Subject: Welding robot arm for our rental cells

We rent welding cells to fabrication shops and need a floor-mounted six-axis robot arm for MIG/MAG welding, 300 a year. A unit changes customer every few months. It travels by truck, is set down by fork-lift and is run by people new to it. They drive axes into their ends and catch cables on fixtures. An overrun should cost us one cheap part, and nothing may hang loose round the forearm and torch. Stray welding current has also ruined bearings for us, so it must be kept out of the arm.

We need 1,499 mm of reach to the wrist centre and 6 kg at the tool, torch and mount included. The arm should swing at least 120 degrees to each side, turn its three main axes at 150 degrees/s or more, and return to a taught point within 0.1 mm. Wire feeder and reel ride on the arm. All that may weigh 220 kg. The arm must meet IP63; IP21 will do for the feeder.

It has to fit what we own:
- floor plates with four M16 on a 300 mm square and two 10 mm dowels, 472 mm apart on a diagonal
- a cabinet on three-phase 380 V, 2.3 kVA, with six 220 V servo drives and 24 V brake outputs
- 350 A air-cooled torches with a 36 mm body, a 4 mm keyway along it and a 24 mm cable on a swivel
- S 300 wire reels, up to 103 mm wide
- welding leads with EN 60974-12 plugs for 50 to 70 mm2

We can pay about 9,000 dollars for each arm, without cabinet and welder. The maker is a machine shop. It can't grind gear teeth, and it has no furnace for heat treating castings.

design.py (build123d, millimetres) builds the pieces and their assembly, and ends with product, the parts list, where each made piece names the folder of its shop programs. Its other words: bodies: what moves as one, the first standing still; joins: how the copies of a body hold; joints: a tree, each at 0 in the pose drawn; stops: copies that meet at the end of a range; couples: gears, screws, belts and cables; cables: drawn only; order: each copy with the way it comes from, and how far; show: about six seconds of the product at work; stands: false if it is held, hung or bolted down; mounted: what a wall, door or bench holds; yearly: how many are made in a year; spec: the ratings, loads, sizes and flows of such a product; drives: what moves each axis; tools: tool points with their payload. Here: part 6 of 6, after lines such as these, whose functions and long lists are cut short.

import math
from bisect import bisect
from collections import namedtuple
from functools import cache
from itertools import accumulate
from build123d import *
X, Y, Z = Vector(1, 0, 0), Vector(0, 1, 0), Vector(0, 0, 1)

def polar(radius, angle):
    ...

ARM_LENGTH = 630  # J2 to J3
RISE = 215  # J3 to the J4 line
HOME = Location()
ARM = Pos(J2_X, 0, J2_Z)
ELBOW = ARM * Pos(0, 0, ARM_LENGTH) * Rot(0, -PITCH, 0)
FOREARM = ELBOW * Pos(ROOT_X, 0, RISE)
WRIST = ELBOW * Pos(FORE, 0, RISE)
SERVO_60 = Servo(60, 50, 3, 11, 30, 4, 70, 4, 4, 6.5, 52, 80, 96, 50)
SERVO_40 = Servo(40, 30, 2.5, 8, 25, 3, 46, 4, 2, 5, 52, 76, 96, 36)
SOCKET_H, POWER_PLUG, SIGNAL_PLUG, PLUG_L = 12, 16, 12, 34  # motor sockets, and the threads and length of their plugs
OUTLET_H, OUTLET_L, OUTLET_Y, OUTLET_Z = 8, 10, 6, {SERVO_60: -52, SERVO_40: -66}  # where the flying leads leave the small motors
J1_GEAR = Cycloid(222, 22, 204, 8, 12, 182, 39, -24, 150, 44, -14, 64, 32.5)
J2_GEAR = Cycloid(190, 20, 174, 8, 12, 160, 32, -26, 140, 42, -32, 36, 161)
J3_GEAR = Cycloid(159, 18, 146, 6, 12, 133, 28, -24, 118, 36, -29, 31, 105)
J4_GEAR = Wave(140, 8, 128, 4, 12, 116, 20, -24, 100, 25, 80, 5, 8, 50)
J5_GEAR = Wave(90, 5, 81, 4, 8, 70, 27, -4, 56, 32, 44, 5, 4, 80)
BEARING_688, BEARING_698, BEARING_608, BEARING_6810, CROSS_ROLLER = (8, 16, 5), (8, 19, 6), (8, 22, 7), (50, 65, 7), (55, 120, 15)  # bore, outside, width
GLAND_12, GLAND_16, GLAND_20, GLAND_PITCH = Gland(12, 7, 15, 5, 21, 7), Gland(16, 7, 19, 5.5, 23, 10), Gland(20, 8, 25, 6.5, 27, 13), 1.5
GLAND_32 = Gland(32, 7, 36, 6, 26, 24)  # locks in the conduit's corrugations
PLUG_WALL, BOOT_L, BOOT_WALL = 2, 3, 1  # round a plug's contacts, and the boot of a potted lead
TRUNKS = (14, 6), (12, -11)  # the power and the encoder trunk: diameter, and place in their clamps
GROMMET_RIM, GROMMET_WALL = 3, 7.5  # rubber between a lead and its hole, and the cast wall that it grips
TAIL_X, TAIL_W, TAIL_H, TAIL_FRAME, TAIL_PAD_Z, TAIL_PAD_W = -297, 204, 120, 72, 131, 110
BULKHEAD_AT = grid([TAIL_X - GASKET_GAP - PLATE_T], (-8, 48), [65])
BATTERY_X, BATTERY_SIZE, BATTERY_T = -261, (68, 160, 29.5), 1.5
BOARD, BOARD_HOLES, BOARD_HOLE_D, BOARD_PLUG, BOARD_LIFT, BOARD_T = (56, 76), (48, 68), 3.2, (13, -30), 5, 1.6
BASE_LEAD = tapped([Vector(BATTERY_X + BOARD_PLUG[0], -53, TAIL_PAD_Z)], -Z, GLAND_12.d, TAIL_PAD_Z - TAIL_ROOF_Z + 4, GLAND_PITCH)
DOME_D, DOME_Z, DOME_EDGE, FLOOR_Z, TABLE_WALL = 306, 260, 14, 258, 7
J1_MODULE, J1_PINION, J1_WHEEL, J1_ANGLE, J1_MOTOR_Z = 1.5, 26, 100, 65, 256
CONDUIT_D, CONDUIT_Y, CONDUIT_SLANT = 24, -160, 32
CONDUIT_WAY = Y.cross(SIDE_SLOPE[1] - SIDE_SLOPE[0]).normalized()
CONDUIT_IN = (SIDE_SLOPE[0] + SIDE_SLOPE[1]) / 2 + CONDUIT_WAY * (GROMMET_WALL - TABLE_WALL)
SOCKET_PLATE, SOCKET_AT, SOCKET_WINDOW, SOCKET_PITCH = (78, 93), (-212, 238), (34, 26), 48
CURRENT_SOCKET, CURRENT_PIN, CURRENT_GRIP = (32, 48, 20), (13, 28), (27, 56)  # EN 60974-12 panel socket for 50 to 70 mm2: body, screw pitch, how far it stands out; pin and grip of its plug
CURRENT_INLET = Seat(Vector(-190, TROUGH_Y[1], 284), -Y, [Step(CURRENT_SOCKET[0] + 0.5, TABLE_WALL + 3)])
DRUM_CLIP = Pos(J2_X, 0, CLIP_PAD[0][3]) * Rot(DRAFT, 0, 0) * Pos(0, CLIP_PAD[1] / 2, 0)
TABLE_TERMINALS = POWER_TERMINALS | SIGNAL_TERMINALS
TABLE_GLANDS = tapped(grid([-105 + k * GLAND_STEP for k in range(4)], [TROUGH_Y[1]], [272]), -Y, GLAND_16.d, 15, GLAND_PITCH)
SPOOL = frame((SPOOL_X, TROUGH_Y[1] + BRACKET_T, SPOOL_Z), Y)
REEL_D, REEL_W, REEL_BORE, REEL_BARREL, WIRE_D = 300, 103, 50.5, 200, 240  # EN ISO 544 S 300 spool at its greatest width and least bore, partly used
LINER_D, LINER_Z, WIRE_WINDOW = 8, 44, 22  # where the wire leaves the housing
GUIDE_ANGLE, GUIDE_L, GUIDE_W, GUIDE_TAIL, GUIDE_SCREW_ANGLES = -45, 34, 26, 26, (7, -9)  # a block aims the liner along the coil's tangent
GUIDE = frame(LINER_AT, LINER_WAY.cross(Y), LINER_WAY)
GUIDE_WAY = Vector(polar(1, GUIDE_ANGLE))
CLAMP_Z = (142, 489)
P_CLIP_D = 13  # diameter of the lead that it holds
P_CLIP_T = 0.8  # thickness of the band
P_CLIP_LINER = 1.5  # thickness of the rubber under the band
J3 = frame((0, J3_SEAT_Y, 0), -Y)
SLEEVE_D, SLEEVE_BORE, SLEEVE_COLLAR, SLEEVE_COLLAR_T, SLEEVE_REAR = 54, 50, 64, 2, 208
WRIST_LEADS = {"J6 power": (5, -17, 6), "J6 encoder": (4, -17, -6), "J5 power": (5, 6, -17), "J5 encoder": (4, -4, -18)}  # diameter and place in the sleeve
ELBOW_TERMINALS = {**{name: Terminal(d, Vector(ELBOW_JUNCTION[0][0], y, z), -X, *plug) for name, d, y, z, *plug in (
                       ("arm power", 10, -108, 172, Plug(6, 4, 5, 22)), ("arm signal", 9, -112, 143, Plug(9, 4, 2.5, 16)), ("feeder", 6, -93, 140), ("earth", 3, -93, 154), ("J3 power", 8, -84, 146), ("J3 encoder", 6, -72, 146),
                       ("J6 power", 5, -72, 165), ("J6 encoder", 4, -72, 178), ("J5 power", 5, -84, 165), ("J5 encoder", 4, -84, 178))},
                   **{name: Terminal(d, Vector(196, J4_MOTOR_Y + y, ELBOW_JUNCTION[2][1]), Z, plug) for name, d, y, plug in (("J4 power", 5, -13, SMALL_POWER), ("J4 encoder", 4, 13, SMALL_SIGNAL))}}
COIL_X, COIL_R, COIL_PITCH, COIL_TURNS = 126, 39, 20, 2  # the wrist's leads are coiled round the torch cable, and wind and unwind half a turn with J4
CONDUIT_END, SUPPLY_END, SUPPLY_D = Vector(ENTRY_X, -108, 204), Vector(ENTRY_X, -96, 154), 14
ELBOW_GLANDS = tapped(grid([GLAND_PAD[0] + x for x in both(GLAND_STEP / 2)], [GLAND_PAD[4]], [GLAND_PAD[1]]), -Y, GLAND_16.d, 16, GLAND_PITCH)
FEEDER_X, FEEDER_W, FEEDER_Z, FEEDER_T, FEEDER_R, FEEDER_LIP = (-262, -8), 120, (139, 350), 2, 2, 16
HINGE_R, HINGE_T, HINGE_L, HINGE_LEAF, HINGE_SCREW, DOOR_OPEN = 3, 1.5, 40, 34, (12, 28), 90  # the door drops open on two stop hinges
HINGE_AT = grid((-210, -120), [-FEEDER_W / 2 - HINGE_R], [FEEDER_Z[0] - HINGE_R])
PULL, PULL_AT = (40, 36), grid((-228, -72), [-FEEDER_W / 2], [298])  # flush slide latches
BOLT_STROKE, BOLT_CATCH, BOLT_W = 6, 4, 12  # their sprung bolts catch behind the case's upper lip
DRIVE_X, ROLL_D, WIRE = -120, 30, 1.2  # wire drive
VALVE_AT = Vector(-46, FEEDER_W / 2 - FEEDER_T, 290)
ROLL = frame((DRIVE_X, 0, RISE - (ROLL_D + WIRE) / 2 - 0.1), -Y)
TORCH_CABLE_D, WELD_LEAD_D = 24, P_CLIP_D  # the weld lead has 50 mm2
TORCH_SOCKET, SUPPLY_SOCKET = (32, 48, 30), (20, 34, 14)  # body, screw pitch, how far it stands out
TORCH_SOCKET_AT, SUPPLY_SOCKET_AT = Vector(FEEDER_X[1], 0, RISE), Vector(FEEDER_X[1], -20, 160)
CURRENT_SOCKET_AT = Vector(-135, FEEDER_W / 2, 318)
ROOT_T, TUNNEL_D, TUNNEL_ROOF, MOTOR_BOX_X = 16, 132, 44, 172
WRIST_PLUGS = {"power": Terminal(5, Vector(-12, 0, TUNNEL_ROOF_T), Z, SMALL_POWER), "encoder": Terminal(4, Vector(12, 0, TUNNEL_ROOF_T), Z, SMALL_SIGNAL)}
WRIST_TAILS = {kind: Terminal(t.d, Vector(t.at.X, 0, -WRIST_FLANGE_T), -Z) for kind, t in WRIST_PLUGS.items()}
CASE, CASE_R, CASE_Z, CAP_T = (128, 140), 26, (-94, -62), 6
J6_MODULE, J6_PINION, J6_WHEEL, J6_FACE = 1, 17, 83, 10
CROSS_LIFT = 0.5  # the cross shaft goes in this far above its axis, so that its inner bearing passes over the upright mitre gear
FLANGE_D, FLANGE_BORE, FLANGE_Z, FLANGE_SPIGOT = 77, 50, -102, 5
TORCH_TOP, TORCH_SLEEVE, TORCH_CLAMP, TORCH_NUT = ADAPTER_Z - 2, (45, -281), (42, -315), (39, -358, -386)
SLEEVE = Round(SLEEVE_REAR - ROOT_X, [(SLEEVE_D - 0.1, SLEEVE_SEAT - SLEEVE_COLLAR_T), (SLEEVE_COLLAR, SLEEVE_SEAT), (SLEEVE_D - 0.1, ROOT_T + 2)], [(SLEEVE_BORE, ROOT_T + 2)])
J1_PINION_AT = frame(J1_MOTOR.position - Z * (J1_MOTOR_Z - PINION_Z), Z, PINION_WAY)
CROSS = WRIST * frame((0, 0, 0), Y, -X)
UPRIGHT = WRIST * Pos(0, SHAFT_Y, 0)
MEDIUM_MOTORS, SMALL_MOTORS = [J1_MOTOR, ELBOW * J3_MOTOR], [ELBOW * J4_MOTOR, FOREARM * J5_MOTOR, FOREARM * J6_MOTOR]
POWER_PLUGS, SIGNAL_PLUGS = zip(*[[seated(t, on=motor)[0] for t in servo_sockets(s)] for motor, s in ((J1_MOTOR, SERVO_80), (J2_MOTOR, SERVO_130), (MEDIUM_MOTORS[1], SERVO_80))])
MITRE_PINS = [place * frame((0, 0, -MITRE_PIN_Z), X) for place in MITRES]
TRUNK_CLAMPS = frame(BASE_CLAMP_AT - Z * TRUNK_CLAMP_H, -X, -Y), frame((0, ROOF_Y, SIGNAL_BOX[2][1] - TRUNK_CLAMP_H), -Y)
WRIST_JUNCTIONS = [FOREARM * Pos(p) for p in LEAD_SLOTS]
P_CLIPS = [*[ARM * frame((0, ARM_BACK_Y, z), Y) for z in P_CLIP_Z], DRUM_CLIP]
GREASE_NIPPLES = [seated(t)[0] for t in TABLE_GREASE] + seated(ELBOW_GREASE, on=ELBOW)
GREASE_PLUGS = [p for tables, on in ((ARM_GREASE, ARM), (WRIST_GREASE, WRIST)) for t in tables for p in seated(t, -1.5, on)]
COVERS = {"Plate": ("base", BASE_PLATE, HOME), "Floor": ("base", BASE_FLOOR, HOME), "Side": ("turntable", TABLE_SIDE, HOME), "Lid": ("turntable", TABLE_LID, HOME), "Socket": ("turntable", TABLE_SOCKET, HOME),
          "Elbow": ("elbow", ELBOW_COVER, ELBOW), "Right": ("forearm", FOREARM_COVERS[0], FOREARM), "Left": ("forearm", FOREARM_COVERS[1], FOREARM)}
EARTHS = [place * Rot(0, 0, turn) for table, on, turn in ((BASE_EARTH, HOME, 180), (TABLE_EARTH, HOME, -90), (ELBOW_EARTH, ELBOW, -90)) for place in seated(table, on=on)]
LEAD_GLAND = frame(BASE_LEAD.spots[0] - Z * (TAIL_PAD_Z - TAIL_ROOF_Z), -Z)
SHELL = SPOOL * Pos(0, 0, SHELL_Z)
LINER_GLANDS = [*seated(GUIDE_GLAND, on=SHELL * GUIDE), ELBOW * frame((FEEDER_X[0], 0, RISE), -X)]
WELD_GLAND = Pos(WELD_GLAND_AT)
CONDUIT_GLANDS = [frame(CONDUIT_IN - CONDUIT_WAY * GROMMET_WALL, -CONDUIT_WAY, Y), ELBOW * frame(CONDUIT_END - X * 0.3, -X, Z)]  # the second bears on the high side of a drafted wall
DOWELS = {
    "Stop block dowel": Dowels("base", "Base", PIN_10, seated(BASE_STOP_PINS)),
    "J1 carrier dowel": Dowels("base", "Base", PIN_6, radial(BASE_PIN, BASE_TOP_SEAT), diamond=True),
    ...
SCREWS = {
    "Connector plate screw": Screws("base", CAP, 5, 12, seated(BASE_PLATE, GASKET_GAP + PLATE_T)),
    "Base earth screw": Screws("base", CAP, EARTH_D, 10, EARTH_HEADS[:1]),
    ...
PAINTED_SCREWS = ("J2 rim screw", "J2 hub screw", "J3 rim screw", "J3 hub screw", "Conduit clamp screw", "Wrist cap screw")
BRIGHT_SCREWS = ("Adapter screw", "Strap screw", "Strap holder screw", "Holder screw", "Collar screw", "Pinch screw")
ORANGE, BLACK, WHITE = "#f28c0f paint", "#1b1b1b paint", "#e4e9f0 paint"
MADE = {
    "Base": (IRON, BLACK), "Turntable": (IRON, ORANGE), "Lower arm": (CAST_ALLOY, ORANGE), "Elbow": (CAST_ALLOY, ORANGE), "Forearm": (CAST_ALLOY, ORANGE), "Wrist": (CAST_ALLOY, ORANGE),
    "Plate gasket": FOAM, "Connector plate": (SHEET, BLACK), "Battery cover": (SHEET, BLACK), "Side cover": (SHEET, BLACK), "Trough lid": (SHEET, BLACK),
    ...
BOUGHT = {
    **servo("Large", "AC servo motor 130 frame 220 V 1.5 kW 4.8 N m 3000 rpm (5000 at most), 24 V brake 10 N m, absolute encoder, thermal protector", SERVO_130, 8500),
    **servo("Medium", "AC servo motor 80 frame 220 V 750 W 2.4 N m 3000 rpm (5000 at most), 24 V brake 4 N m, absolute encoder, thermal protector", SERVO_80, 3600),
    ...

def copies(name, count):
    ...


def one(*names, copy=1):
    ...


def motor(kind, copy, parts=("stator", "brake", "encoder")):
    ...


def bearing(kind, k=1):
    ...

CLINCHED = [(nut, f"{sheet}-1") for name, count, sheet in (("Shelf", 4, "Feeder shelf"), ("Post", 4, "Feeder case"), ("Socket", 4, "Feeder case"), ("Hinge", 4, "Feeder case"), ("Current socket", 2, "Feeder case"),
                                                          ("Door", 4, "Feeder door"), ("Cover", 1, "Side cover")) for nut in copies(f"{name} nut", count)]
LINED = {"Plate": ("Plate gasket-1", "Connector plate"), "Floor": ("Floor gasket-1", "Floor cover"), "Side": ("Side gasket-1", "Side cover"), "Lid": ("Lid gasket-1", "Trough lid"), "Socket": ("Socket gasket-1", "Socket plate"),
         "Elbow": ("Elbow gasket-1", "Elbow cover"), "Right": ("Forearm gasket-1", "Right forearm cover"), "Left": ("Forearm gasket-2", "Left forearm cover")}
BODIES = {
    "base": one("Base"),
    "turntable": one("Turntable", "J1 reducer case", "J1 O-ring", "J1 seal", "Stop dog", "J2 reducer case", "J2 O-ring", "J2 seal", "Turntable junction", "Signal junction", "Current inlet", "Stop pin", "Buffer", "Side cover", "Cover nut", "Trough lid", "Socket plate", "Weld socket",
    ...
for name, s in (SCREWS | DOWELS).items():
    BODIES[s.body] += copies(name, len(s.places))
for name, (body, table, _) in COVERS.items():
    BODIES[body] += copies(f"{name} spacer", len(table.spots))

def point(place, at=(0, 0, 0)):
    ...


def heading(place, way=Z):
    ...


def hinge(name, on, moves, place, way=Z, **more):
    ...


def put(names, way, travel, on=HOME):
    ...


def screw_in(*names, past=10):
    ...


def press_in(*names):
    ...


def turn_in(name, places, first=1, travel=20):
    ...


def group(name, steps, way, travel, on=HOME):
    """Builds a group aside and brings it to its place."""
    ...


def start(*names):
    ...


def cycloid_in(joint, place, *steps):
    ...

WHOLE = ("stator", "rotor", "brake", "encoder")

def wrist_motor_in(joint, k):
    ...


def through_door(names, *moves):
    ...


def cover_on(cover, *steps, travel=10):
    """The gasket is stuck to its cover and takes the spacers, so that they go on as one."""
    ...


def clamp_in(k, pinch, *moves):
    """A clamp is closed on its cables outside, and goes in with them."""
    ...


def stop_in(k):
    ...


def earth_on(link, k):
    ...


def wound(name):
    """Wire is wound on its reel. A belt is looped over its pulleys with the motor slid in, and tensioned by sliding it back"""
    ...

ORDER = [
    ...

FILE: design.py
    *screw_in("Turntable plug", "Box blanking screw"), *earth_on("Turntable", 1), put("Turntable junction-1", -Y, 160), *screw_in("Junction screw"),
    put("Signal junction-1", -Y, 170), *screw_in("Signal junction screw"), put("Trunk clamp-3", -Y, 160), put("Trunk clamp-4", -Y, 160), *screw_in("Turntable clamp screw"),
    {"put": copies("Trunk clamp nut", 2), "path": [list(Z * -10), list(Y * -150)]}, {"put": ["Conduit gland-1"], "path": [list(CONDUIT_WAY * -10), list(Y * -60)]},
    *cover_on("Side", put("Cover nut-1", Y, 10), *screw_in("Cover blanking screw")), *screw_in("Side cover screw"),
    *cover_on("Socket", put("Weld socket-1", Y, 10), *screw_in("Weld socket screw"), travel=40), *screw_in("Socket plate screw"),
    *cover_on("Lid", put("Weld lead gland-1", Z, 15), put("Weld gland nut-1", -Z, 15), travel=20), *screw_in("Lid screw"),
    *group("lower arm", [start("Lower arm-1"), *clamp_in(1, "Arm pinch screw-1", Z * -80, Y * -60), *clamp_in(2, "Arm pinch screw-2", Z * 70, Y * -60), *screw_in("Conduit clamp screw"),
                         put(copies("Face ring", 3)[1:], Y, 15), *press_in("Arm dowel"), *stop_in(2), *turn_in("Grease plug", GREASE_PLUGS[:2]),
                         *[put(one("P-clip band", "P-clip liner", copy=k), Y, 10) for k in (1, 2)], *screw_in("P-clip screw")], -Y, 40),
    put("J2 pressure plate-1", -Y, 70), *screw_in("J2 rim screw", "J2 hub screw"),
    *group("elbow", [
        start("Elbow-1"), put("J3 seal-1", Y, 120), *cycloid_in("J3", ELBOW * J3), put(motor("Medium", 2, WHOLE), Y, 120), *screw_in("J3 motor screw", "J3 input screw"),
        *turn_in("Motor plug", POWER_PLUGS[2:], 3), *turn_in("Encoder plug", SIGNAL_PLUGS[2:], 3), *press_in("J4 housing dowel"),
        *group("J4 reducer", [start(*one("J4 reducer housing", "J4 reducer output", "J4 wave generator")), put("J4 pulley-1", -X, 10, ELBOW), *screw_in("J4 pulley screw")], X, 80, ELBOW), *screw_in("J4 housing screw"),
        # The wrist's leads come coiled on the elbow junction, and their two junctions pass lengthwise through the bore of J4
        put(["Conduit gland-2", "Supply grommet-1"], -X, 20, ELBOW), *earth_on("Elbow", 2), put("Elbow junction-1", -Y, 80), *screw_in("Elbow junction screw"),
        *group("J4 motor", [start(*motor("J4", 1, WHOLE)), put("J4 motor bracket-1", X, 40, ELBOW), *screw_in("J4 motor screw", past=SERVO_60.encoder), put("J4 motor pulley-1", X, 30, ELBOW), *screw_in("J4 motor set screw")], -Y, 90),
        wound("J4 belt-1"), *screw_in("J4 bracket screw"), put("Cable bush-1", -X, 20, ELBOW), *screw_in("Bush screw"), put("Rear wiper-1", -X, 20, ELBOW),
        put(copies("Cable gland", 6)[4:], Y, 20), *turn_in("Grease nipple", GREASE_NIPPLES[2:], 3), *screw_in("Elbow plug")], Y, 40),
    put("J3 pressure plate-1", -Y, 70), *screw_in("J3 rim screw", "J3 hub screw"),
    put("J4 sleeve-1", X, 100, ELBOW),
    *group("forearm", [start("Forearm-1"), *press_in("J4 output dowel", "J5 housing dowel"), *screw_in("Right beam plug", "Left beam plug")], X, 30, ELBOW),
    *screw_in("J4 output screw"), {"put": copies("Wrist junction", 2), "path": [[move.length * v for v in heading(ELBOW, move)] for move in (Z * -20, X * 20, Z * -130)]}, *screw_in("Wrist junction screw"),
    # Only now are the slit wipers closed round the leads, and pushed into the sleeve from the forearm
    put("Front wiper-2", X, 105, ELBOW), put("Front wiper-1", X, 20, ELBOW),
    *group("wrist", [
        start("Wrist-1"), *press_in("J5 output dowel"), put("Sleeve shim-1", Z, 100, WRIST),
        *group("pinion", [start("Eccentric sleeve-1"), put(bearing("Pinion", 1), -Z, 15, WRIST), put("Bearing spacer-1", Z, 50, WRIST), put(bearing("Pinion", 2), Z, 20, WRIST), put("Pinion shaft-1", -Z, 75, WRIST),
                          put("Shaft shim-2", Z, 20, WRIST), put("Mitre gear-2", Z, 20, WRIST), put("Mitre pin-2", Z, 30, MITRE_PINS[1])], Z, 120, WRIST),
        put("Roof seal-1", -Z, 40, WRIST),
        *group("flange", [start("Cross roller outer ring-1", "Cross roller inner ring-1"), put("Tool flange-1", -Z, 40, WRIST), put("Ring gear-1", Z, 25, WRIST), *screw_in("Flange screw", "Ring screw"), *press_in("Flange dowel")], -Z, 45, WRIST),
        *screw_in("Roller ring screw", "Eccentric lock screw"), put("End cap-1", Z, 10, WRIST), *turn_in("Grease plug", GREASE_PLUGS[2:], 3),
        *group("wrist cap", [start("Wrist cap-1"), put("Flange seal-1", -Z, 10, WRIST)], -Z, 20, WRIST), *screw_in("Wrist cap screw")], X, 150, WRIST),
    put(one("J5 reducer housing", "J5 reducer output", "J5 wave generator"), -Y, 70), *screw_in("J5 housing screw", "J5 output screw"),
    # The cross shaft's bearings are pressed on at the bench, by their inner rings; the outer rings slide into wrist and trunnion, whose shoulders hold them
    {"group": "cross shaft", "steps": [start("Cross shaft-1"), put("Mitre gear-1", Y, 50), put("Mitre pin-1", Z, 30, MITRE_PINS[0]), put("Shaft shim-1", Y, 40), put(bearing("Pulley"), Y, 40),
                                       put("Shaft shim-3", -Y, 10), put(bearing("Shaft"), -Y, 10)]},
    {"put": ["@cross shaft"], "path": [[move.length * v for v in heading(WRIST, move)] for move in (Y * (BEARING_688[2] + 1), Z * CROSS_LIFT, Y * 75)]},
    *group("trunnion", [start("Trunnion-1"), put("Shaft seal-1", Y, 10), put(bearing("Support"), -Y, 20)], Y, 50), *screw_in("Trunnion screw"),
    put("J5 pulley-1", -Y, 25), *screw_in("J5 pulley set screw"), put("Pulley key-1", X, 5, CROSS), put("J6 pulley-1", Y, 25), *screw_in("J6 pulley set screw"),
    # Each wrist motor is plugged in through the window in the opposite beam
    *wrist_motor_in("J5", 1), *wrist_motor_in("J6", 2),
    *cover_on("Right"), *cover_on("Left"), *cover_on("Elbow"),
    *screw_in("Right cover screw", "Left cover screw", "Elbow cover screw"),
    *group("feeder", [
        start("Feeder shelf-1"), put(copies("Shelf nut", 4), Z, 10, ELBOW), put(copies("Feeder stay", 2), -Z, 40, ELBOW), *screw_in("Shelf screw", past=100), put(copies("Feeder post", 4), Z, 20, ELBOW),
        *group("feeder case", [
            start("Feeder case-1"), through_door(copies("Post nut", 4) + copies("Hinge nut", 4), Z * 30), through_door(copies("Socket nut", 4), X * -20), through_door(copies("Current socket nut", 2)),
            put("Liner gland-2", -X, 15, ELBOW), through_door(["Gland nut-1"], X * 15),
            *group("wire drive", [start("Wire drive-1", "Feed roll-1"), put(copies("Drive insulator", 4), Y, 15)], -Y, 130), put("Gas valve-1", -Y, 130), *screw_in("Wire drive screw", "Valve screw"),
            put(one("Torch socket", "Supply socket"), X, 50, ELBOW), put("Current socket-1", Y, 30), *screw_in("Feeder socket screw", "Current socket screw", past=40),
            {"group": "door", "steps": [start("Feeder door-1"), put(copies("Door nut", 4), Y, 10), *[put(one("Door pull", "Door bolt", copy=k), Y, 20) for k in (1, 2)],
                                        *[put(one("Hinge fixed leaf", "Hinge door leaf", copy=k), -Y, 45) for k in (1, 2)], *screw_in("Door screw")]},
            {"put": ["@door"], "path": [[(BOLT_CATCH + 0.5) * v for v in heading(ELBOW, -Z)], list(Y * -60)]}, *screw_in("Hinge screw")], Z, 20, ELBOW),
        *screw_in("Post screw", past=100)], -X, 80, ELBOW),
    *screw_in("Stay screw"), put(copies("Stay nut", 2), Y, 80),
    {"put": ["Spool bracket-1"], "path": [list(Z * 16), list(X * -280)]}, *screw_in("Bracket screw"), put("Spool spacer-1", Y, 10),
    *group("spool shell", [start("Spool shell-1"), put("Wire guide-1", X, 10, SHELL * GUIDE), *turn_in("Guide screw", SCREWS["Guide screw"].places), put("Liner gland-1", Z, 15, LINER_GLANDS[0])], Y, 10),
    put(one("Spool spindle", "Spool hub"), Y, 80), *screw_in("Spindle screw"),
    *group("reel", [start("Reel-1"), wound("Wire coil-1")], Y, 120), put("Hub nut-1", Y, 20), put("Spool shell-2", Y, 70), put("Shell knob-1", Y, 25),
    *group("torch holder", [start("Torch holder-1"), *press_in("Holder dowel"), put("Torch adapter-1", Z, 20, WRIST), *screw_in("Holder screw")], -Z, 20, WRIST), *screw_in("Adapter screw"),
    put("Torch strap-1", Y, 40), *screw_in("Strap screw", "Strap holder screw"),
    *group("torch collar", [start("Torch collar-1"), *press_in("Torch key")], -X, 30, WRIST), *screw_in("Collar screw"),
    put(one("Torch body", "Torch sleeve", "Torch coupling", "Neck nut", "Swan neck", "Contact tip", "Gas nozzle"), -Z, 130, WRIST), *screw_in("Pinch screw"),
    put("Fork tube-1", Y, 20), put("Fork tube-2", -Y, 20), *screw_in("Left fork screw", "Right fork screw", past=160),
]


def on(body, place, *stations):
    """Stations of a cable on one link: a point and the way it runs there."""
    return [[body, point(place, at), heading(place, way)] for at, way in stations]


def cable(d, *legs, finish="black rubber"):
    return {"d": d, "finish": finish, "through": [station for leg in legs for station in leg]}


def into_plug(body, plug):
    return on(body, plug, ((0, 0, PLUG_L), -Z))


def mouth(body, place, t, leaving=True):
    """Where a lead leaves its plug or boot."""
    return on(body, place, (t.at + t.way * (t.plug.length if t.plug else BOOT_L), t.way if leaving else -t.way))


def terminal(body, name, leaving=True):
    place, table = (HOME, TABLE_TERMINALS) if body == "turntable" else (ELBOW, ELBOW_TERMINALS)
    return mouth(body, place, table[name], leaving)


def half_turn(start, end, way):
    """Stations on a half circle that leaves start along way, and comes back to end."""
    middle, arm = (start + end) / 2, (start - end) / 2
    return [(middle + arm * cos + way * arm.length * sin, way * cos - arm.normalized() * sin) for cos, sin in (polar(1, angle) for angle in range(0, 180, 30))]


def trunk(k, name, loop, rise):
    """From a bulkhead socket through a clamp, in a slack loop round the base, up the tube in J1, and through a second clamp to its junction. Over 1 m between the clamps shares J1's twist."""
    (d, across), t = TRUNKS[k], TABLE_TERMINALS[name]
    held, plug = (TRUNK_CLAMPS[1] * Pos(X * across)).position, t.at + t.way * t.plug.length
    return cable(d, on("base", HOME, (BULKHEAD_AT[k] + X * 18, X)), on("base", TRUNK_CLAMPS[0], (X * across, -Z)), on("base", HOME, *loop),
                 on("turntable", HOME, *rise, (held, -Y), *half_turn(Vector(held.X, plug.Y, held.Z), plug, -Y)), terminal("turntable", name, False))


def motor_lead(k, name, plug, inside, *way):
    """From a junction in the turntable through a gland to the J1 or J2 motor."""
    gland = TABLE_GLANDS.spots[3 - k]
    return cable(TABLE_TERMINALS[name].d, terminal("turntable", name), on("turntable", HOME, *inside, (gland - Y * TABLE_WALL, Y), (gland + Y * GLAND_16.height, Y), *way), into_plug("turntable", plug))


def conduit_lead(name, across, *way):
    """A service loop from the conduit's lower end to its junction."""
    return cable(TABLE_TERMINALS[name].d, on("turntable", CONDUIT_GLANDS[0], ((across, 0, GLAND_32.height), Z)), on("turntable", HOME, *way), terminal("turntable", name, False))


def j3_lead(k, name, x, plug, *way):
    """From the elbow's junction under the coil and through a gland to the J3 motor."""
    gland = ELBOW_GLANDS.spots[k]
    return cable(ELBOW_TERMINALS[name].d, terminal("elbow", name),
                 on("elbow", ELBOW, ((x, -44, 166), (0, 1, 0.2)), ((x, 0, 162), Y), ((gland.X, 43, 190), (0, 0.7, 1)), (gland - Y * 12, Y), (gland + Y * GLAND_16.height, Y), *way), into_plug("elbow", plug))


def outlet(body, k, side):
    """The J4 motor's leads leave toward its flange, those of the wrist motors away from it."""
    s, back, way = (SERVO_40, OUTLET_L, Z) if k else (SERVO_60, 0, -Z)
    return on(body, SMALL_MOTORS[k], ((s.size / 2 + OUTLET_H / 2, side * OUTLET_Y, OUTLET_Z[s] - back), way))


def j4_lead(name, side, *way):
    return cable(ELBOW_TERMINALS[name].d, terminal("elbow", name), on("elbow", ELBOW, *way), outlet("elbow", 0, side))


def flying_leads(kind, side, *way):
    """From its plug on the junction behind the J5 motor to that motor, and mirrored to the J6 motor."""
    return [cable(WRIST_PLUGS[kind].d, mouth("forearm", place, WRIST_PLUGS[kind]), on("forearm", place, *[[(x, hand * y, z) for x, y, z in station] for station in way]), outlet("forearm", k, hand * side))
            for k, hand, place in zip((1, 2), (1, -1), WRIST_JUNCTIONS)]


def wrist_lead(j, kind, turn, *way):
    """From the elbow's junction in a coil round the torch cable, then beside it through the J4 sleeve to the junction behind the J5 or J6 motor."""
    name = f"J{5 + j} {kind}"
    d, *bore = WRIST_LEADS[name]
    end = 360 * COIL_TURNS + (math.degrees(math.atan2(bore[0], -bore[1])) - 180) % 360 + 180
    coil = [((COIL_X + COIL_PITCH * (turn / 4 + a / 360), polar(COIL_R, a - 90)[0], RISE + polar(COIL_R, a - 90)[1]), (COIL_PITCH / math.tau, *polar(COIL_R, a))) for a in range(0, int(end) - 120, 90)]
    dive = (SLEEVE_REAR - 17, polar(27, end - 130)[0], RISE + polar(27, end - 130)[1]), (0.8, *polar(1, end))
    return cable(d, terminal("elbow", name), on("elbow", ELBOW, ((COIL_X + COIL_PITCH * turn / 4, -34, RISE - COIL_R + 1), Y), *coil, dive),
                 on("forearm", FOREARM, ((SLEEVE.start + 2, *bore), X), ((ROOT_T + 4, *bore), X), *way), mouth("forearm", WRIST_JUNCTIONS[j], WRIST_TAILS[kind], False))


def earth_wire(body, k, *legs):
    return cable(3, on(body, EARTHS[k], ((11, 0, 2), X), ((20, 0, 2), X)), *legs, finish="#8fbf26 plastic")


BOARD_LEAD = Vector(BATTERY_X + BOARD_PLUG[0], BOARD_PLUG[1], TAIL_PAD_Z + BOARD_LIFT + BOARD_T)
CURRENT_LUG = Vector(CURRENT_SOCKET[0] / 2, WELD_LEAD_D / 2 - CURRENT_SOCKET[0], 0)  # a lug under the nut of each current socket takes its lead off sideways
SUPPLY_BACK, TORCH_BACK = SUPPLY_SOCKET_AT - X * SUPPLY_SOCKET[0], TORCH_SOCKET_AT - X * TORCH_SOCKET[0]
CONDUIT_RISE = (Rot(0, CONDUIT_SLANT, 0) * Pos(Z)).position
CONDUIT_OUT, SUPPLY_IN = CONDUIT_END + X * GROMMET_WALL, SUPPLY_END + X * GROMMET_WALL
P_CLIP_EYE = Z * (P_CLIP_D / 2 + P_CLIP_LINER + P_CLIP_T)
CABLES = [
    trunk(0, "power trunk", [((-57, 58, 86), (1, 0.6, -0.3)), ((51, 90, 59), (1, -0.1, -0.2)), ((144, -36, 43), (-0.1, -1, 0)), ((9, -143, 26), (-0.9, 0.3, -0.1)), ((-50, -61, 30), (0, 1, 0.3)), ((-21, -1, 81), (0.5, 0.3, 1))],
          [((-7, 8, 115), (0.3, 0.2, 0.9)), ((4, 12, 206), Z), ((6, -3, 274), (0, -0.7, 1))]),
    trunk(1, "encoder trunk", [((-63, 75, 88), (0.9, 0.6, -0.2)), ((63, 114, 60), (1, -0.2, -0.2)), ((147, -32, 58), (-0.3, -1, 0.1)), ((-4, -150, 34), (-1, 0.2, -0.3)), ((-65, -82, 32), (-0.1, 1, 0.3)), ((-29, -19, 77), (0.9, 0.5, 1))],
          [((-8, -9, 102), (0.7, 0.3, 1)), ((-5, 1, 211), (-0.1, 0.1, 0.8)), ((-10, -6, 272), (0, -0.5, 0.9))]),
    cable(3.5, on("base", HOME, (BOARD_LEAD, Z), (BOARD_LEAD + Z * 8, Z), (BOARD_LEAD + Vector(0, -11.5, 19.5), -Y), (BASE_LEAD.spots[0] + Z * (BOARD_LIFT + BOARD_T + 8), -Z), (LEAD_GLAND.position - Z * GLAND_12.height, -Z), ((BOARD_LEAD.X, 0, 52), Y),
                  ((BULKHEAD_AT[1].X + 18, BULKHEAD_AT[1].Y, 48), -X))),
    earth_wire("base", 0, on("base", HOME, ((-130, -24, 96), (-1, -0.3, -0.1)), ((-190, -24, 92), -X), ((BULKHEAD_AT[0].X + 18, BULKHEAD_AT[0].Y, 90), -X))),
    earth_wire("turntable", 1, terminal("turntable", "earth", False)),

    earth_wire("elbow", 2, on("elbow", ELBOW, ((132, -84, 166), (0.7, -0.7, -0.3))), terminal("elbow", "earth", False)),
    motor_lead(0, "J1 power", POWER_PLUGS[0], [((-21, -16, 272), (-0.1, 1, 0))], ((-5, 170, 290), (0.3, 1, 0.3)), ((22, 208, 318), (0.6, 0.1, 0.8))),
    motor_lead(1, "J1 encoder", SIGNAL_PLUGS[0], [], ((-24, 160, 300), (0.3, 1, 0.6)), ((15, 200, 370), (0.4, 0, 1))),
    motor_lead(2, "J2 power", POWER_PLUGS[1], [((-33, -48, 274), (-1, 0.6, -0.1))], ((-40, 140, 330), (0.3, 0.3, 1)), ((-12, 115, 420), (0.3, -0.5, 0.8))),
    motor_lead(3, "J2 encoder", SIGNAL_PLUGS[1], [((-98, -6, 274), (-0.3, 1, -0.2))], ((-54, 165, 320), (0.45, 0.6, 0.8)), ((0, 204, 420), (0.5, 0, 1))),
    cable(12, on("turntable", HOME, ((SOCKET_AT[0], -26, SOCKET_AT[1] + SOCKET_WINDOW[1] / 2), Z), ((-182, 3, 307), (1, 0.7, 0.4)), ((-116, 19, 308), (1, -0.3, -0.1)), ((-78, -22, 302), (0.2, -1, 0))), terminal("turntable", "feeder", False)),
    conduit_lead("arm power", 4.5, ((49, -184, 205), (-0.9, -0.3, -0.5)), ((-14, -193, 215), (-0.9, 0.1, 1)), ((-17, -170, 276), (0.9, 0.8, 1))),
    conduit_lead("arm signal", -5, ((57, -186, 247), (-0.9, -0.4, -0.4)), ((-53, -162, 279), (-0.3, 1, 0.2))),
    cable(CONDUIT_D, on("turntable", CONDUIT_GLANDS[0], ((0, 0, GLAND_32.height), -Z)), on("turntable", HOME, (CONDUIT_IN + CONDUIT_WAY * 2, CONDUIT_WAY), (CONDUIT_IN + Vector(26, 1, 48), CONDUIT_RISE)),
          on("lower arm", ARM, *[((0, CONDUIT_Y, z), Z) for z in (0, *CLAMP_Z, ARM_LENGTH)]), on("elbow", ELBOW, ((-8, -146, 112), (0.05, 0.3, 1)), (CONDUIT_END - X * (GLAND_32.height - 6), X), (CONDUIT_OUT, X))),
    cable(ELBOW_TERMINALS["arm power"].d, on("elbow", ELBOW, (CONDUIT_OUT + Z * 5, X), ((132, -108, 191), (0.7, 0, -1))), terminal("elbow", "arm power", False)),
    cable(ELBOW_TERMINALS["arm signal"].d, on("elbow", ELBOW, (CONDUIT_OUT + Vector(0, -3.5, -4), X), ((135, -114, 171), (0.3, 0, -1))), terminal("elbow", "arm signal", False)),
    cable(6, on("elbow", ELBOW, (CONDUIT_OUT + Vector(0, 5, -4), X), (CONDUIT_OUT + Vector(21, 10, -26), -Z), (SUPPLY_IN + Z * 3, -X)), finish="blue plastic"),
    cable(6, terminal("elbow", "feeder"), on("elbow", ELBOW, (SUPPLY_IN - Z * 3, -X))),
    j3_lead(0, "J3 power", 147, POWER_PLUGS[2], ((135, 136, 180), -Z), ((128, 90, 45), (-0.2, -0.4, -1))),
    j3_lead(1, "J3 encoder", 157, SIGNAL_PLUGS[2], ((165, 140, 180), -Z), ((135, 136, 55), (-0.4, 0, -1))),
    j4_lead("J4 power", -1, ((191, -117, 205), (-1, 0.1, 1))), j4_lead("J4 encoder", 1, ((191, -92, 205), (-0.9, -0.1, 1))),
    wrist_lead(0, "power", 0), wrist_lead(0, "encoder", 1), wrist_lead(1, "power", 3, ((87, -27, -1), (1, -0.2, 0.2))), wrist_lead(1, "encoder", 2, ((104, -30, -9), (1, -0.2, 0.3))),
    *flying_leads("power", 1, ((-10, 0, 24), (0.4, 0, 0.9)), ((0, -5, 36), (0.9, -0.8, 0.6)), ((10, -19, 38), (0.4, -1, -0.2))),
    *flying_leads("encoder", -1, ((13, -3, 23), (0.2, -0.8, 1)), ((14, -16, 29), (-0.1, -1, 0))),
    cable(SUPPLY_D, on("elbow", ELBOW, (SUPPLY_IN, -X), (SUPPLY_END, -X), ((SUPPLY_END + SUPPLY_SOCKET_AT + X * SUPPLY_SOCKET[2]) / 2, (-0.1, 1, 0.1)), (SUPPLY_SOCKET_AT + X * SUPPLY_SOCKET[2], -X))),
    # The torch cable lies free in the bores of J4 and J6, and twists over its whole length; its bow in the forearm is the slack for J5
    cable(TORCH_CABLE_D, on("elbow", ELBOW, (TORCH_SOCKET_AT + X * TORCH_SOCKET[2], X), ((SLEEVE_REAR, 0, RISE), X)), on("forearm", FOREARM, ((ROOT_T + 4, 0, 0), X), ((150, 0, 26), (1, 0, 0.1)), ((318, 0, 55), X)),
          on("wrist", WRIST, ((0, 0, -20), -Z), ((0, 0, CASE_Z[1] - 6), -Z)), on("flange", WRIST, ((0, 0, TORCH_TOP), -Z))),
    # The weld lead is clipped on top of the J2 drum and to the arm's back. One bow swings over the J2 motor, as far to the front as to the rear, and one goes round the J3 motor
    cable(WELD_LEAD_D, on("turntable", HOME, (CURRENT_INLET.at + CURRENT_LUG, X), ((-95, 4, 284), X), ((-72, 4, 290), (1, 0, 0.6)), ((-56, 4, 306), (0.6, 0, 1))), on("turntable", WELD_GLAND, ((0, 0, 0), Z), ((0, 0, GLAND_20.height), Z)),
          on("turntable", HOME, ((16, -54, 510), (1, -0.3, 0.8)), ((67, -64, 546), (1, -0.1, 0.6)), ((141, -55, 574), (1, 0.8, 0.2))), on("turntable", DRUM_CLIP, (P_CLIP_EYE, Y), ((0, 90, 12), (0, 1, 0.4))),
          on("lower arm", ARM, ((0, 115, 183), Z), ((0, 78, 241), (0, -1, 0.5)), ((0, -50, 240), (0, -1, 0.4))),
          *[on("lower arm", clip, (P_CLIP_EYE, -Y)) for clip in P_CLIPS[:2]], on("lower arm", ARM, ((-30, 20, 490), (-0.3, 1, 0.25))),
          on("elbow", ELBOW, ((-100, 190, 60), (-0.2, 0.3, 1)), ((-131, 210, 262), (-0.1, -0.4, 1)), (CURRENT_SOCKET_AT + Y * (CURRENT_SOCKET[2] + CURRENT_GRIP[1]), -Y))),
    # The wire liner springs in one free bow, 1.5 m long and nowhere tighter than R 200, from the spool to the feeder
    cable(LINER_D, on("turntable", LINER_GLANDS[0], ((0, 0, -GLAND_16.thread), Z), ((0, 0, GLAND_16.height), Z)), on("turntable", HOME, ((103, 204, 749), (0.1, 0.6, 0.8)), ((8, 384, 957), (-0.7, 0.4, 0.6))),
          on("elbow", ELBOW, ((-397, 388, 39), (-0.8, -0.45, 0.45)), ((-504, 157, 164), (0.2, -0.9, 0.35)), ((FEEDER_X[0] - GLAND_16.height, 0, RISE), X), ((DRIVE_X - 50, 0, RISE), X)), finish="white plastic"),
    cable(WIRE, on("turntable", SHELL, ((*polar((WIRE_D + WIRE) / 2, -GUIDE_ANGLE), LINER_Z), GUIDE_WAY)), on("turntable", LINER_GLANDS[0], ((0, 0, -GLAND_16.thread), Z)), finish="copper"),
    # In the feeder: the wire's guide tube, the welding current, the leads of wire drive and gas valve, and the gas to the valve and on to the torch
    cable(5, on("elbow", ELBOW, ((DRIVE_X + 50, 0, RISE), X), (TORCH_BACK, X)), finish="brass"),
    cable(WELD_LEAD_D, on("elbow", ELBOW, (CURRENT_SOCKET_AT + CURRENT_LUG, X), ((-55, 1, 301), (0.9, -0.7, -1)), (TORCH_BACK + Vector(12, 0, TORCH_SOCKET[0] / 2), (0, 0.25, -1)))),
    cable(5, on("elbow", ELBOW, (SUPPLY_BACK + Y * 6, -X), ((-170, 10, 160), -X), ((DRIVE_X - 100, 28, RISE - 15), Z))),
    cable(4, on("elbow", ELBOW, (SUPPLY_BACK - Y * 6, -X), ((-58, -24, 195), Z), ((-56, 8, 246), (0.1, 0.6, 1)), (VALVE_AT + Vector(0, -35, -13), Z))),
    cable(6, on("elbow", ELBOW, (SUPPLY_BACK + Z * 6, -X), ((-53, 25, 190), (0, 0.6, 1)), (VALVE_AT + Vector(-7, -10, -26), Z)), finish="blue plastic"),
    cable(6, on("elbow", ELBOW, (VALVE_AT + Vector(7, -10, -26), -Z), (TORCH_BACK + Vector(10, TORCH_SOCKET[0] / 2, 0), -Y)), finish="blue plastic"),
]
# Ranges count from the pose as drawn: the forearm 3 degrees up, the wrist 90 degrees down. The dog meets J1's buffers 13 degrees past each end of its range, and the lugs meet those of J2 and J3 3 degrees past theirs.
JOINTS = [
    hinge("J1", "base", "turntable", HOME, range=[-140, 140]), hinge("J2", "turntable", "lower arm", ARM, Y, range=[-60, 90]), hinge("J3", "lower arm", "elbow", ELBOW, -Y, range=[-63, 87]),
    hinge("J4", "elbow", "forearm", FOREARM, X, range=[-180, 180]), hinge("J5", "forearm", "wrist", WRIST, -Y, range=[-25, 180]), hinge("J6", "wrist", "flange", WRIST, range=[-360, 360]),
    hinge("J1 input", "turntable", "J1 input", HOME), hinge("J1 rotor", "turntable", "J1 rotor", J1_PINION_AT), hinge("J2 rotor", "turntable", "J2 rotor", ARM, Y), hinge("J3 rotor", "elbow", "J3 rotor", ELBOW, -Y),
    hinge("J4 input", "elbow", "J4 input", FOREARM, X), hinge("J4 rotor", "elbow", "J4 rotor", SMALL_MOTORS[0]), hinge("J5 input", "forearm", "J5 input", WRIST, -Y), hinge("J5 rotor", "forearm", "J5 rotor", SMALL_MOTORS[1]),
    hinge("pinion shaft", "wrist", "pinion shaft", UPRIGHT), hinge("cross shaft", "wrist", "cross shaft", CROSS), hinge("J6 rotor", "forearm", "J6 rotor", SMALL_MOTORS[2]),
    hinge("spool", "turntable", "spool", SPOOL, holds_by=["Spool spindle-1", "Spool hub-1"]), hinge("wire feed", "elbow", "feed roll", ELBOW * ROLL),
    hinge("door", "elbow", "door", ELBOW * Pos(HINGE_AT[0]), X, range=[0, DOOR_OPEN], after={"rear latch": BOLT_STROKE, "front latch": BOLT_STROKE}, holds_by=["Door bolt-1", "Feeder case-1"]),
    *[{"name": f"{end} latch", "type": "slide", "on": "door", "moves": f"{end} bolt", "at": point(ELBOW, at), "axis": heading(ELBOW, -Z), "range": [0, BOLT_STROKE], "holds_by": one("Door pull", "Door bolt", copy=k + 1)}
      for k, (end, at) in enumerate(zip(("rear", "front"), PULL_AT))],
]


def reduced(follows, drive, ratio, *between):
    return {"follows": follows, "drive": drive, "ratio": ratio, "between": one(*between), "unit": True}


def axis(joint, kind, copy, rated, peak, speed, **more):
    return {"joint": joint, "by": motor(kind, copy, ("stator", "rotor")), "rated": rated, "peak": peak, "speed": speed, "brake": True, **more}


def pose(seconds, *angles, **more):
    return {"move": {**{f"J{k + 1}": a for k, a in enumerate(angles)}, **more.pop("feed", {})}, "seconds": seconds, **more}


product = {
    "name": "Six-axis arc welding robot",
    "yearly": 300,
    "pieces": {
        **{name: {"folder": name.lower().replace(" ", "_"), "material": material, "finish": finish} for name, (material, finish) in MADE.items()},
        **BOUGHT,
        **{name: {"bought": f"{s.standard} M{s.d}x{s.length}", "finish": ORANGE if name in PAINTED_SCREWS else "zinc steel" if name in BRIGHT_SCREWS else "blackened steel"} for name, s in SCREWS.items()},
    },
    "bodies": BODIES,
    "joins": [
        *[[*one(seal, seat), "press"] for seal, seat in (("J1 seal", "Turntable"), ("J2 seal", "Turntable"), ("J3 seal", "Elbow"), ("Roof seal", "Wrist"), ("Flange seal", "Wrist cap"), ("End cap", "Wrist"), ("Shaft seal", "Trunnion"), ("Tube bush", "Cable tube"))],
        *[[pin, f"{d.host}-1", "press"] for name, d in DOWELS.items() for pin in copies(name, len(d.places))],
        *[[pull, "Feeder door-1", "snap"] for pull in copies("Door pull", 2)], *[[nut, sheet, "press"] for nut, sheet in CLINCHED],
        *[[ring, "Eccentric sleeve-1", "press"] for ring in copies("Pinion bearing outer ring", 2)],
        *[[pin, gear, "press"] for pin, gear in zip(copies("Mitre pin", 2), copies("Mitre gear", 2))],
        *[[foam, f"{piece}-1", "glue"] for foam, piece in LINED.values()], *[[ring, LINED[name][0], "press"] for name, (_, table, _) in COVERS.items() for ring in copies(f"{name} spacer", len(table.spots))],
        ["Support bearing inner ring-1", "Trunnion-1", "press"], *[[ring, "Tool flange-1", "press"] for ring in one("Cross roller inner ring", "Ring gear")], *[[*one("Buffer", "Stop pin", copy=k), "press"] for k in (1, 2)],
        *[[ring, "Cross shaft-1", "press"] for ring in one("Shaft bearing inner ring", "Pulley bearing inner ring")],
        ["Wire coil-1", "Reel-1", "linked"], ["Torch collar-1", "Torch body-1", "clamp"], ["Rear wiper-1", "Cable bush-1", "press"], *[[foam, "J4 sleeve-1", "press"] for foam in copies("Front wiper", 2)],
    ],
    "joints": JOINTS,
    "stops": [{"joint": "door", "at": DOOR_OPEN, "between": one("Hinge door leaf", "Hinge fixed leaf")}],
    "couples": [
        reduced("J1 input", "J1", -J1_GEAR.ratio, "J1 reducer input", "J1 reducer carrier"),
        {"follows": "J1 rotor", "drive": "J1 input", "ratio": -J1_WHEEL / J1_PINION, "between": one("J1 pinion", "Centre gear")},
        reduced("J2 rotor", "J2", J2_GEAR.ratio, "J2 reducer input", "J2 reducer carrier"),
        reduced("J3 rotor", "J3", -J3_GEAR.ratio, "J3 reducer input", "J3 reducer carrier"),
        reduced("J4 input", "J4", -J4_GEAR.ratio, "J4 wave generator", "J4 reducer output"),
        {"follows": "J4 rotor", "drive": "J4 input", "between": one("J4 motor pulley", "J4 pulley"), "belt": "J4 belt-1"},
        reduced("J5 input", "J5", -J5_GEAR.ratio, "J5 wave generator", "J5 reducer output"),
        {"follows": "J5 rotor", "drive": "J5 input", "between": one("Wrist motor pulley", "J5 pulley"), "belt": "J5 belt-1"},
        {"follows": "pinion shaft", "drive": "J6", "ratio": -J6_WHEEL / J6_PINION, "between": one("Pinion shaft", "Ring gear")},
        {"follows": "cross shaft", "drive": "pinion shaft", "ratio": 1, "between": copies("Mitre gear", 2)},
        {"follows": "J6 rotor", "drive": "cross shaft", "between": ["Wrist motor pulley-2", "J6 pulley-1"], "belt": "J6 belt-1"},  # the controller also turns it by J5's angle times the belt's ratio
    ],
    "drives": [
        axis("J1", "Medium", 1, 239, 717, 185), axis("J2", "Large", 1, 615, 1230, 185), axis("J3", "Medium", 2, 200, 600, 280),
        axis("J4", "J4", 1, 35, 90, 240), axis("J5", "Small", 1, 24, 50, 250), axis("J6", "Small", 2, 7, 20, 750, **{"with": "J5"}),
        {"joint": "wire feed", "by": one("Wire drive", "Feed roll"), "rated": 1.2, "peak": 3, "speed": 1300, "brake": False},
    ],
    "tools": [{"on": "Tool flange-1", "at": point(WRIST, Z * FLANGE_Z), "payload_kg": 6}],
    # Supply: the cabinet, which stands apart, takes 3 x 380 V, 2.3 kVA, and holds the fuses, six servo drives, the brake outputs and the two-channel stop circuit, whose contactors cut the drives and drop the brakes.
    # Motor rails, 220 V from the drives, by bulkhead 1 and the 14 mm trunk: J1 and J3 4.2 A (12.6 A peak), J2 8 A (16 A peak) on 8 mm leads; J4 1.7 A (5.1 A peak), J5 and J6 1.4 A (4.2 A peak) on 5 mm leads.
    # Brake rail, 24 V 3 A from the cabinet's six brake outputs: one pair in each motor's power lead, 0.3 to 0.8 A.
    # Earth, by bulkhead 1: a stud each on base, turntable and elbow, and a core in each motor's power lead, which also earths the forearm.
    # Encoder rail, 5 V 1.2 A from the drives' feedback inputs, by bulkhead 2, the 12 mm trunk and the signal junction: one 6 mm or 4 mm screened lead to each encoder. The plugs of J1 to J3 have two sizes and those on the terminal boxes are keyed, so that no two can be swapped.
    # Back-up rail, 3.6 V 0.2 mA from the fused battery board, by the 3.5 mm lead to bulkhead 2 and on to all six encoders.
    # Welding current, 350 A from the welder: by the current inlet in the trough's far wall and the 50 mm2 lead to the feeder's current socket, then by the torch socket and the torch cable to the contact tip. Reel hub, liner, wire drive and sockets are insulated from the earthed frame, and so are the torch and its holder, by their adapter.
    # Gas, and 24 V 3 A for wire drive and gas valve, from the welder: by the weld socket, the 12 mm lead, the conduit and the 14 mm supply lead to the feeder.
    # Trunks and conduit hold no sheathed cables, but loose, fine-stranded ETFE cores in braided sleeves: 1.5 mm2 (2 across) for J2's phases and earth, 1 mm2 (1.7) for those of J1 and J3, 0.5 mm2 (1.3) for those of J4 to J6
    # and the wire drive, 0.25 mm2 (1.05) for brakes and feeder signals, and three screened pairs (3.3) for each encoder. The power trunk has 31 cores, the encoder trunk six such sets of pairs.
    # The conduit's 20 mm bore holds a 10 mm bundle of 21 power cores, a 9 mm bundle of four encoder sets and nine feeder cores, and the 6 mm gas hose.
    "cables": CABLES,
    "order": ORDER,
    "show": [
        pose(1.2, -35, 25, -20, 30, 25, -60),
        pose(0.5, -30, 38, -8, 30, 15, -60),
        pose(1.3, 0, 30, -20, 0, 45, 0, feed={"wire feed": 900, "spool": -110}, steady=True),
        pose(1.3, 30, 38, -8, -30, 15, 60, feed={"wire feed": 1800, "spool": -220}, steady=True),
        pose(1.2, 20, -20, 20, -120, 90, 300),
        pose(1.2, 0, 0, 0, 0, 0, 0),
    ],
    # IP63 is the arm's rating: base, turntable boxes, elbow and forearm are closed by gaskets, and the cable tube joins two closed rooms. The louvred feeder is IP21, and stands outside it
    "spec": {"grams": 203000, "volts": 220, "watts": 2300, "ip": 63},  # 181 kg for the arm with its fork tubes, and an estimate of 22 kg for feeder, spool, wire and torch
    "stands": False,
    "mounted": ["Base-1"],
}
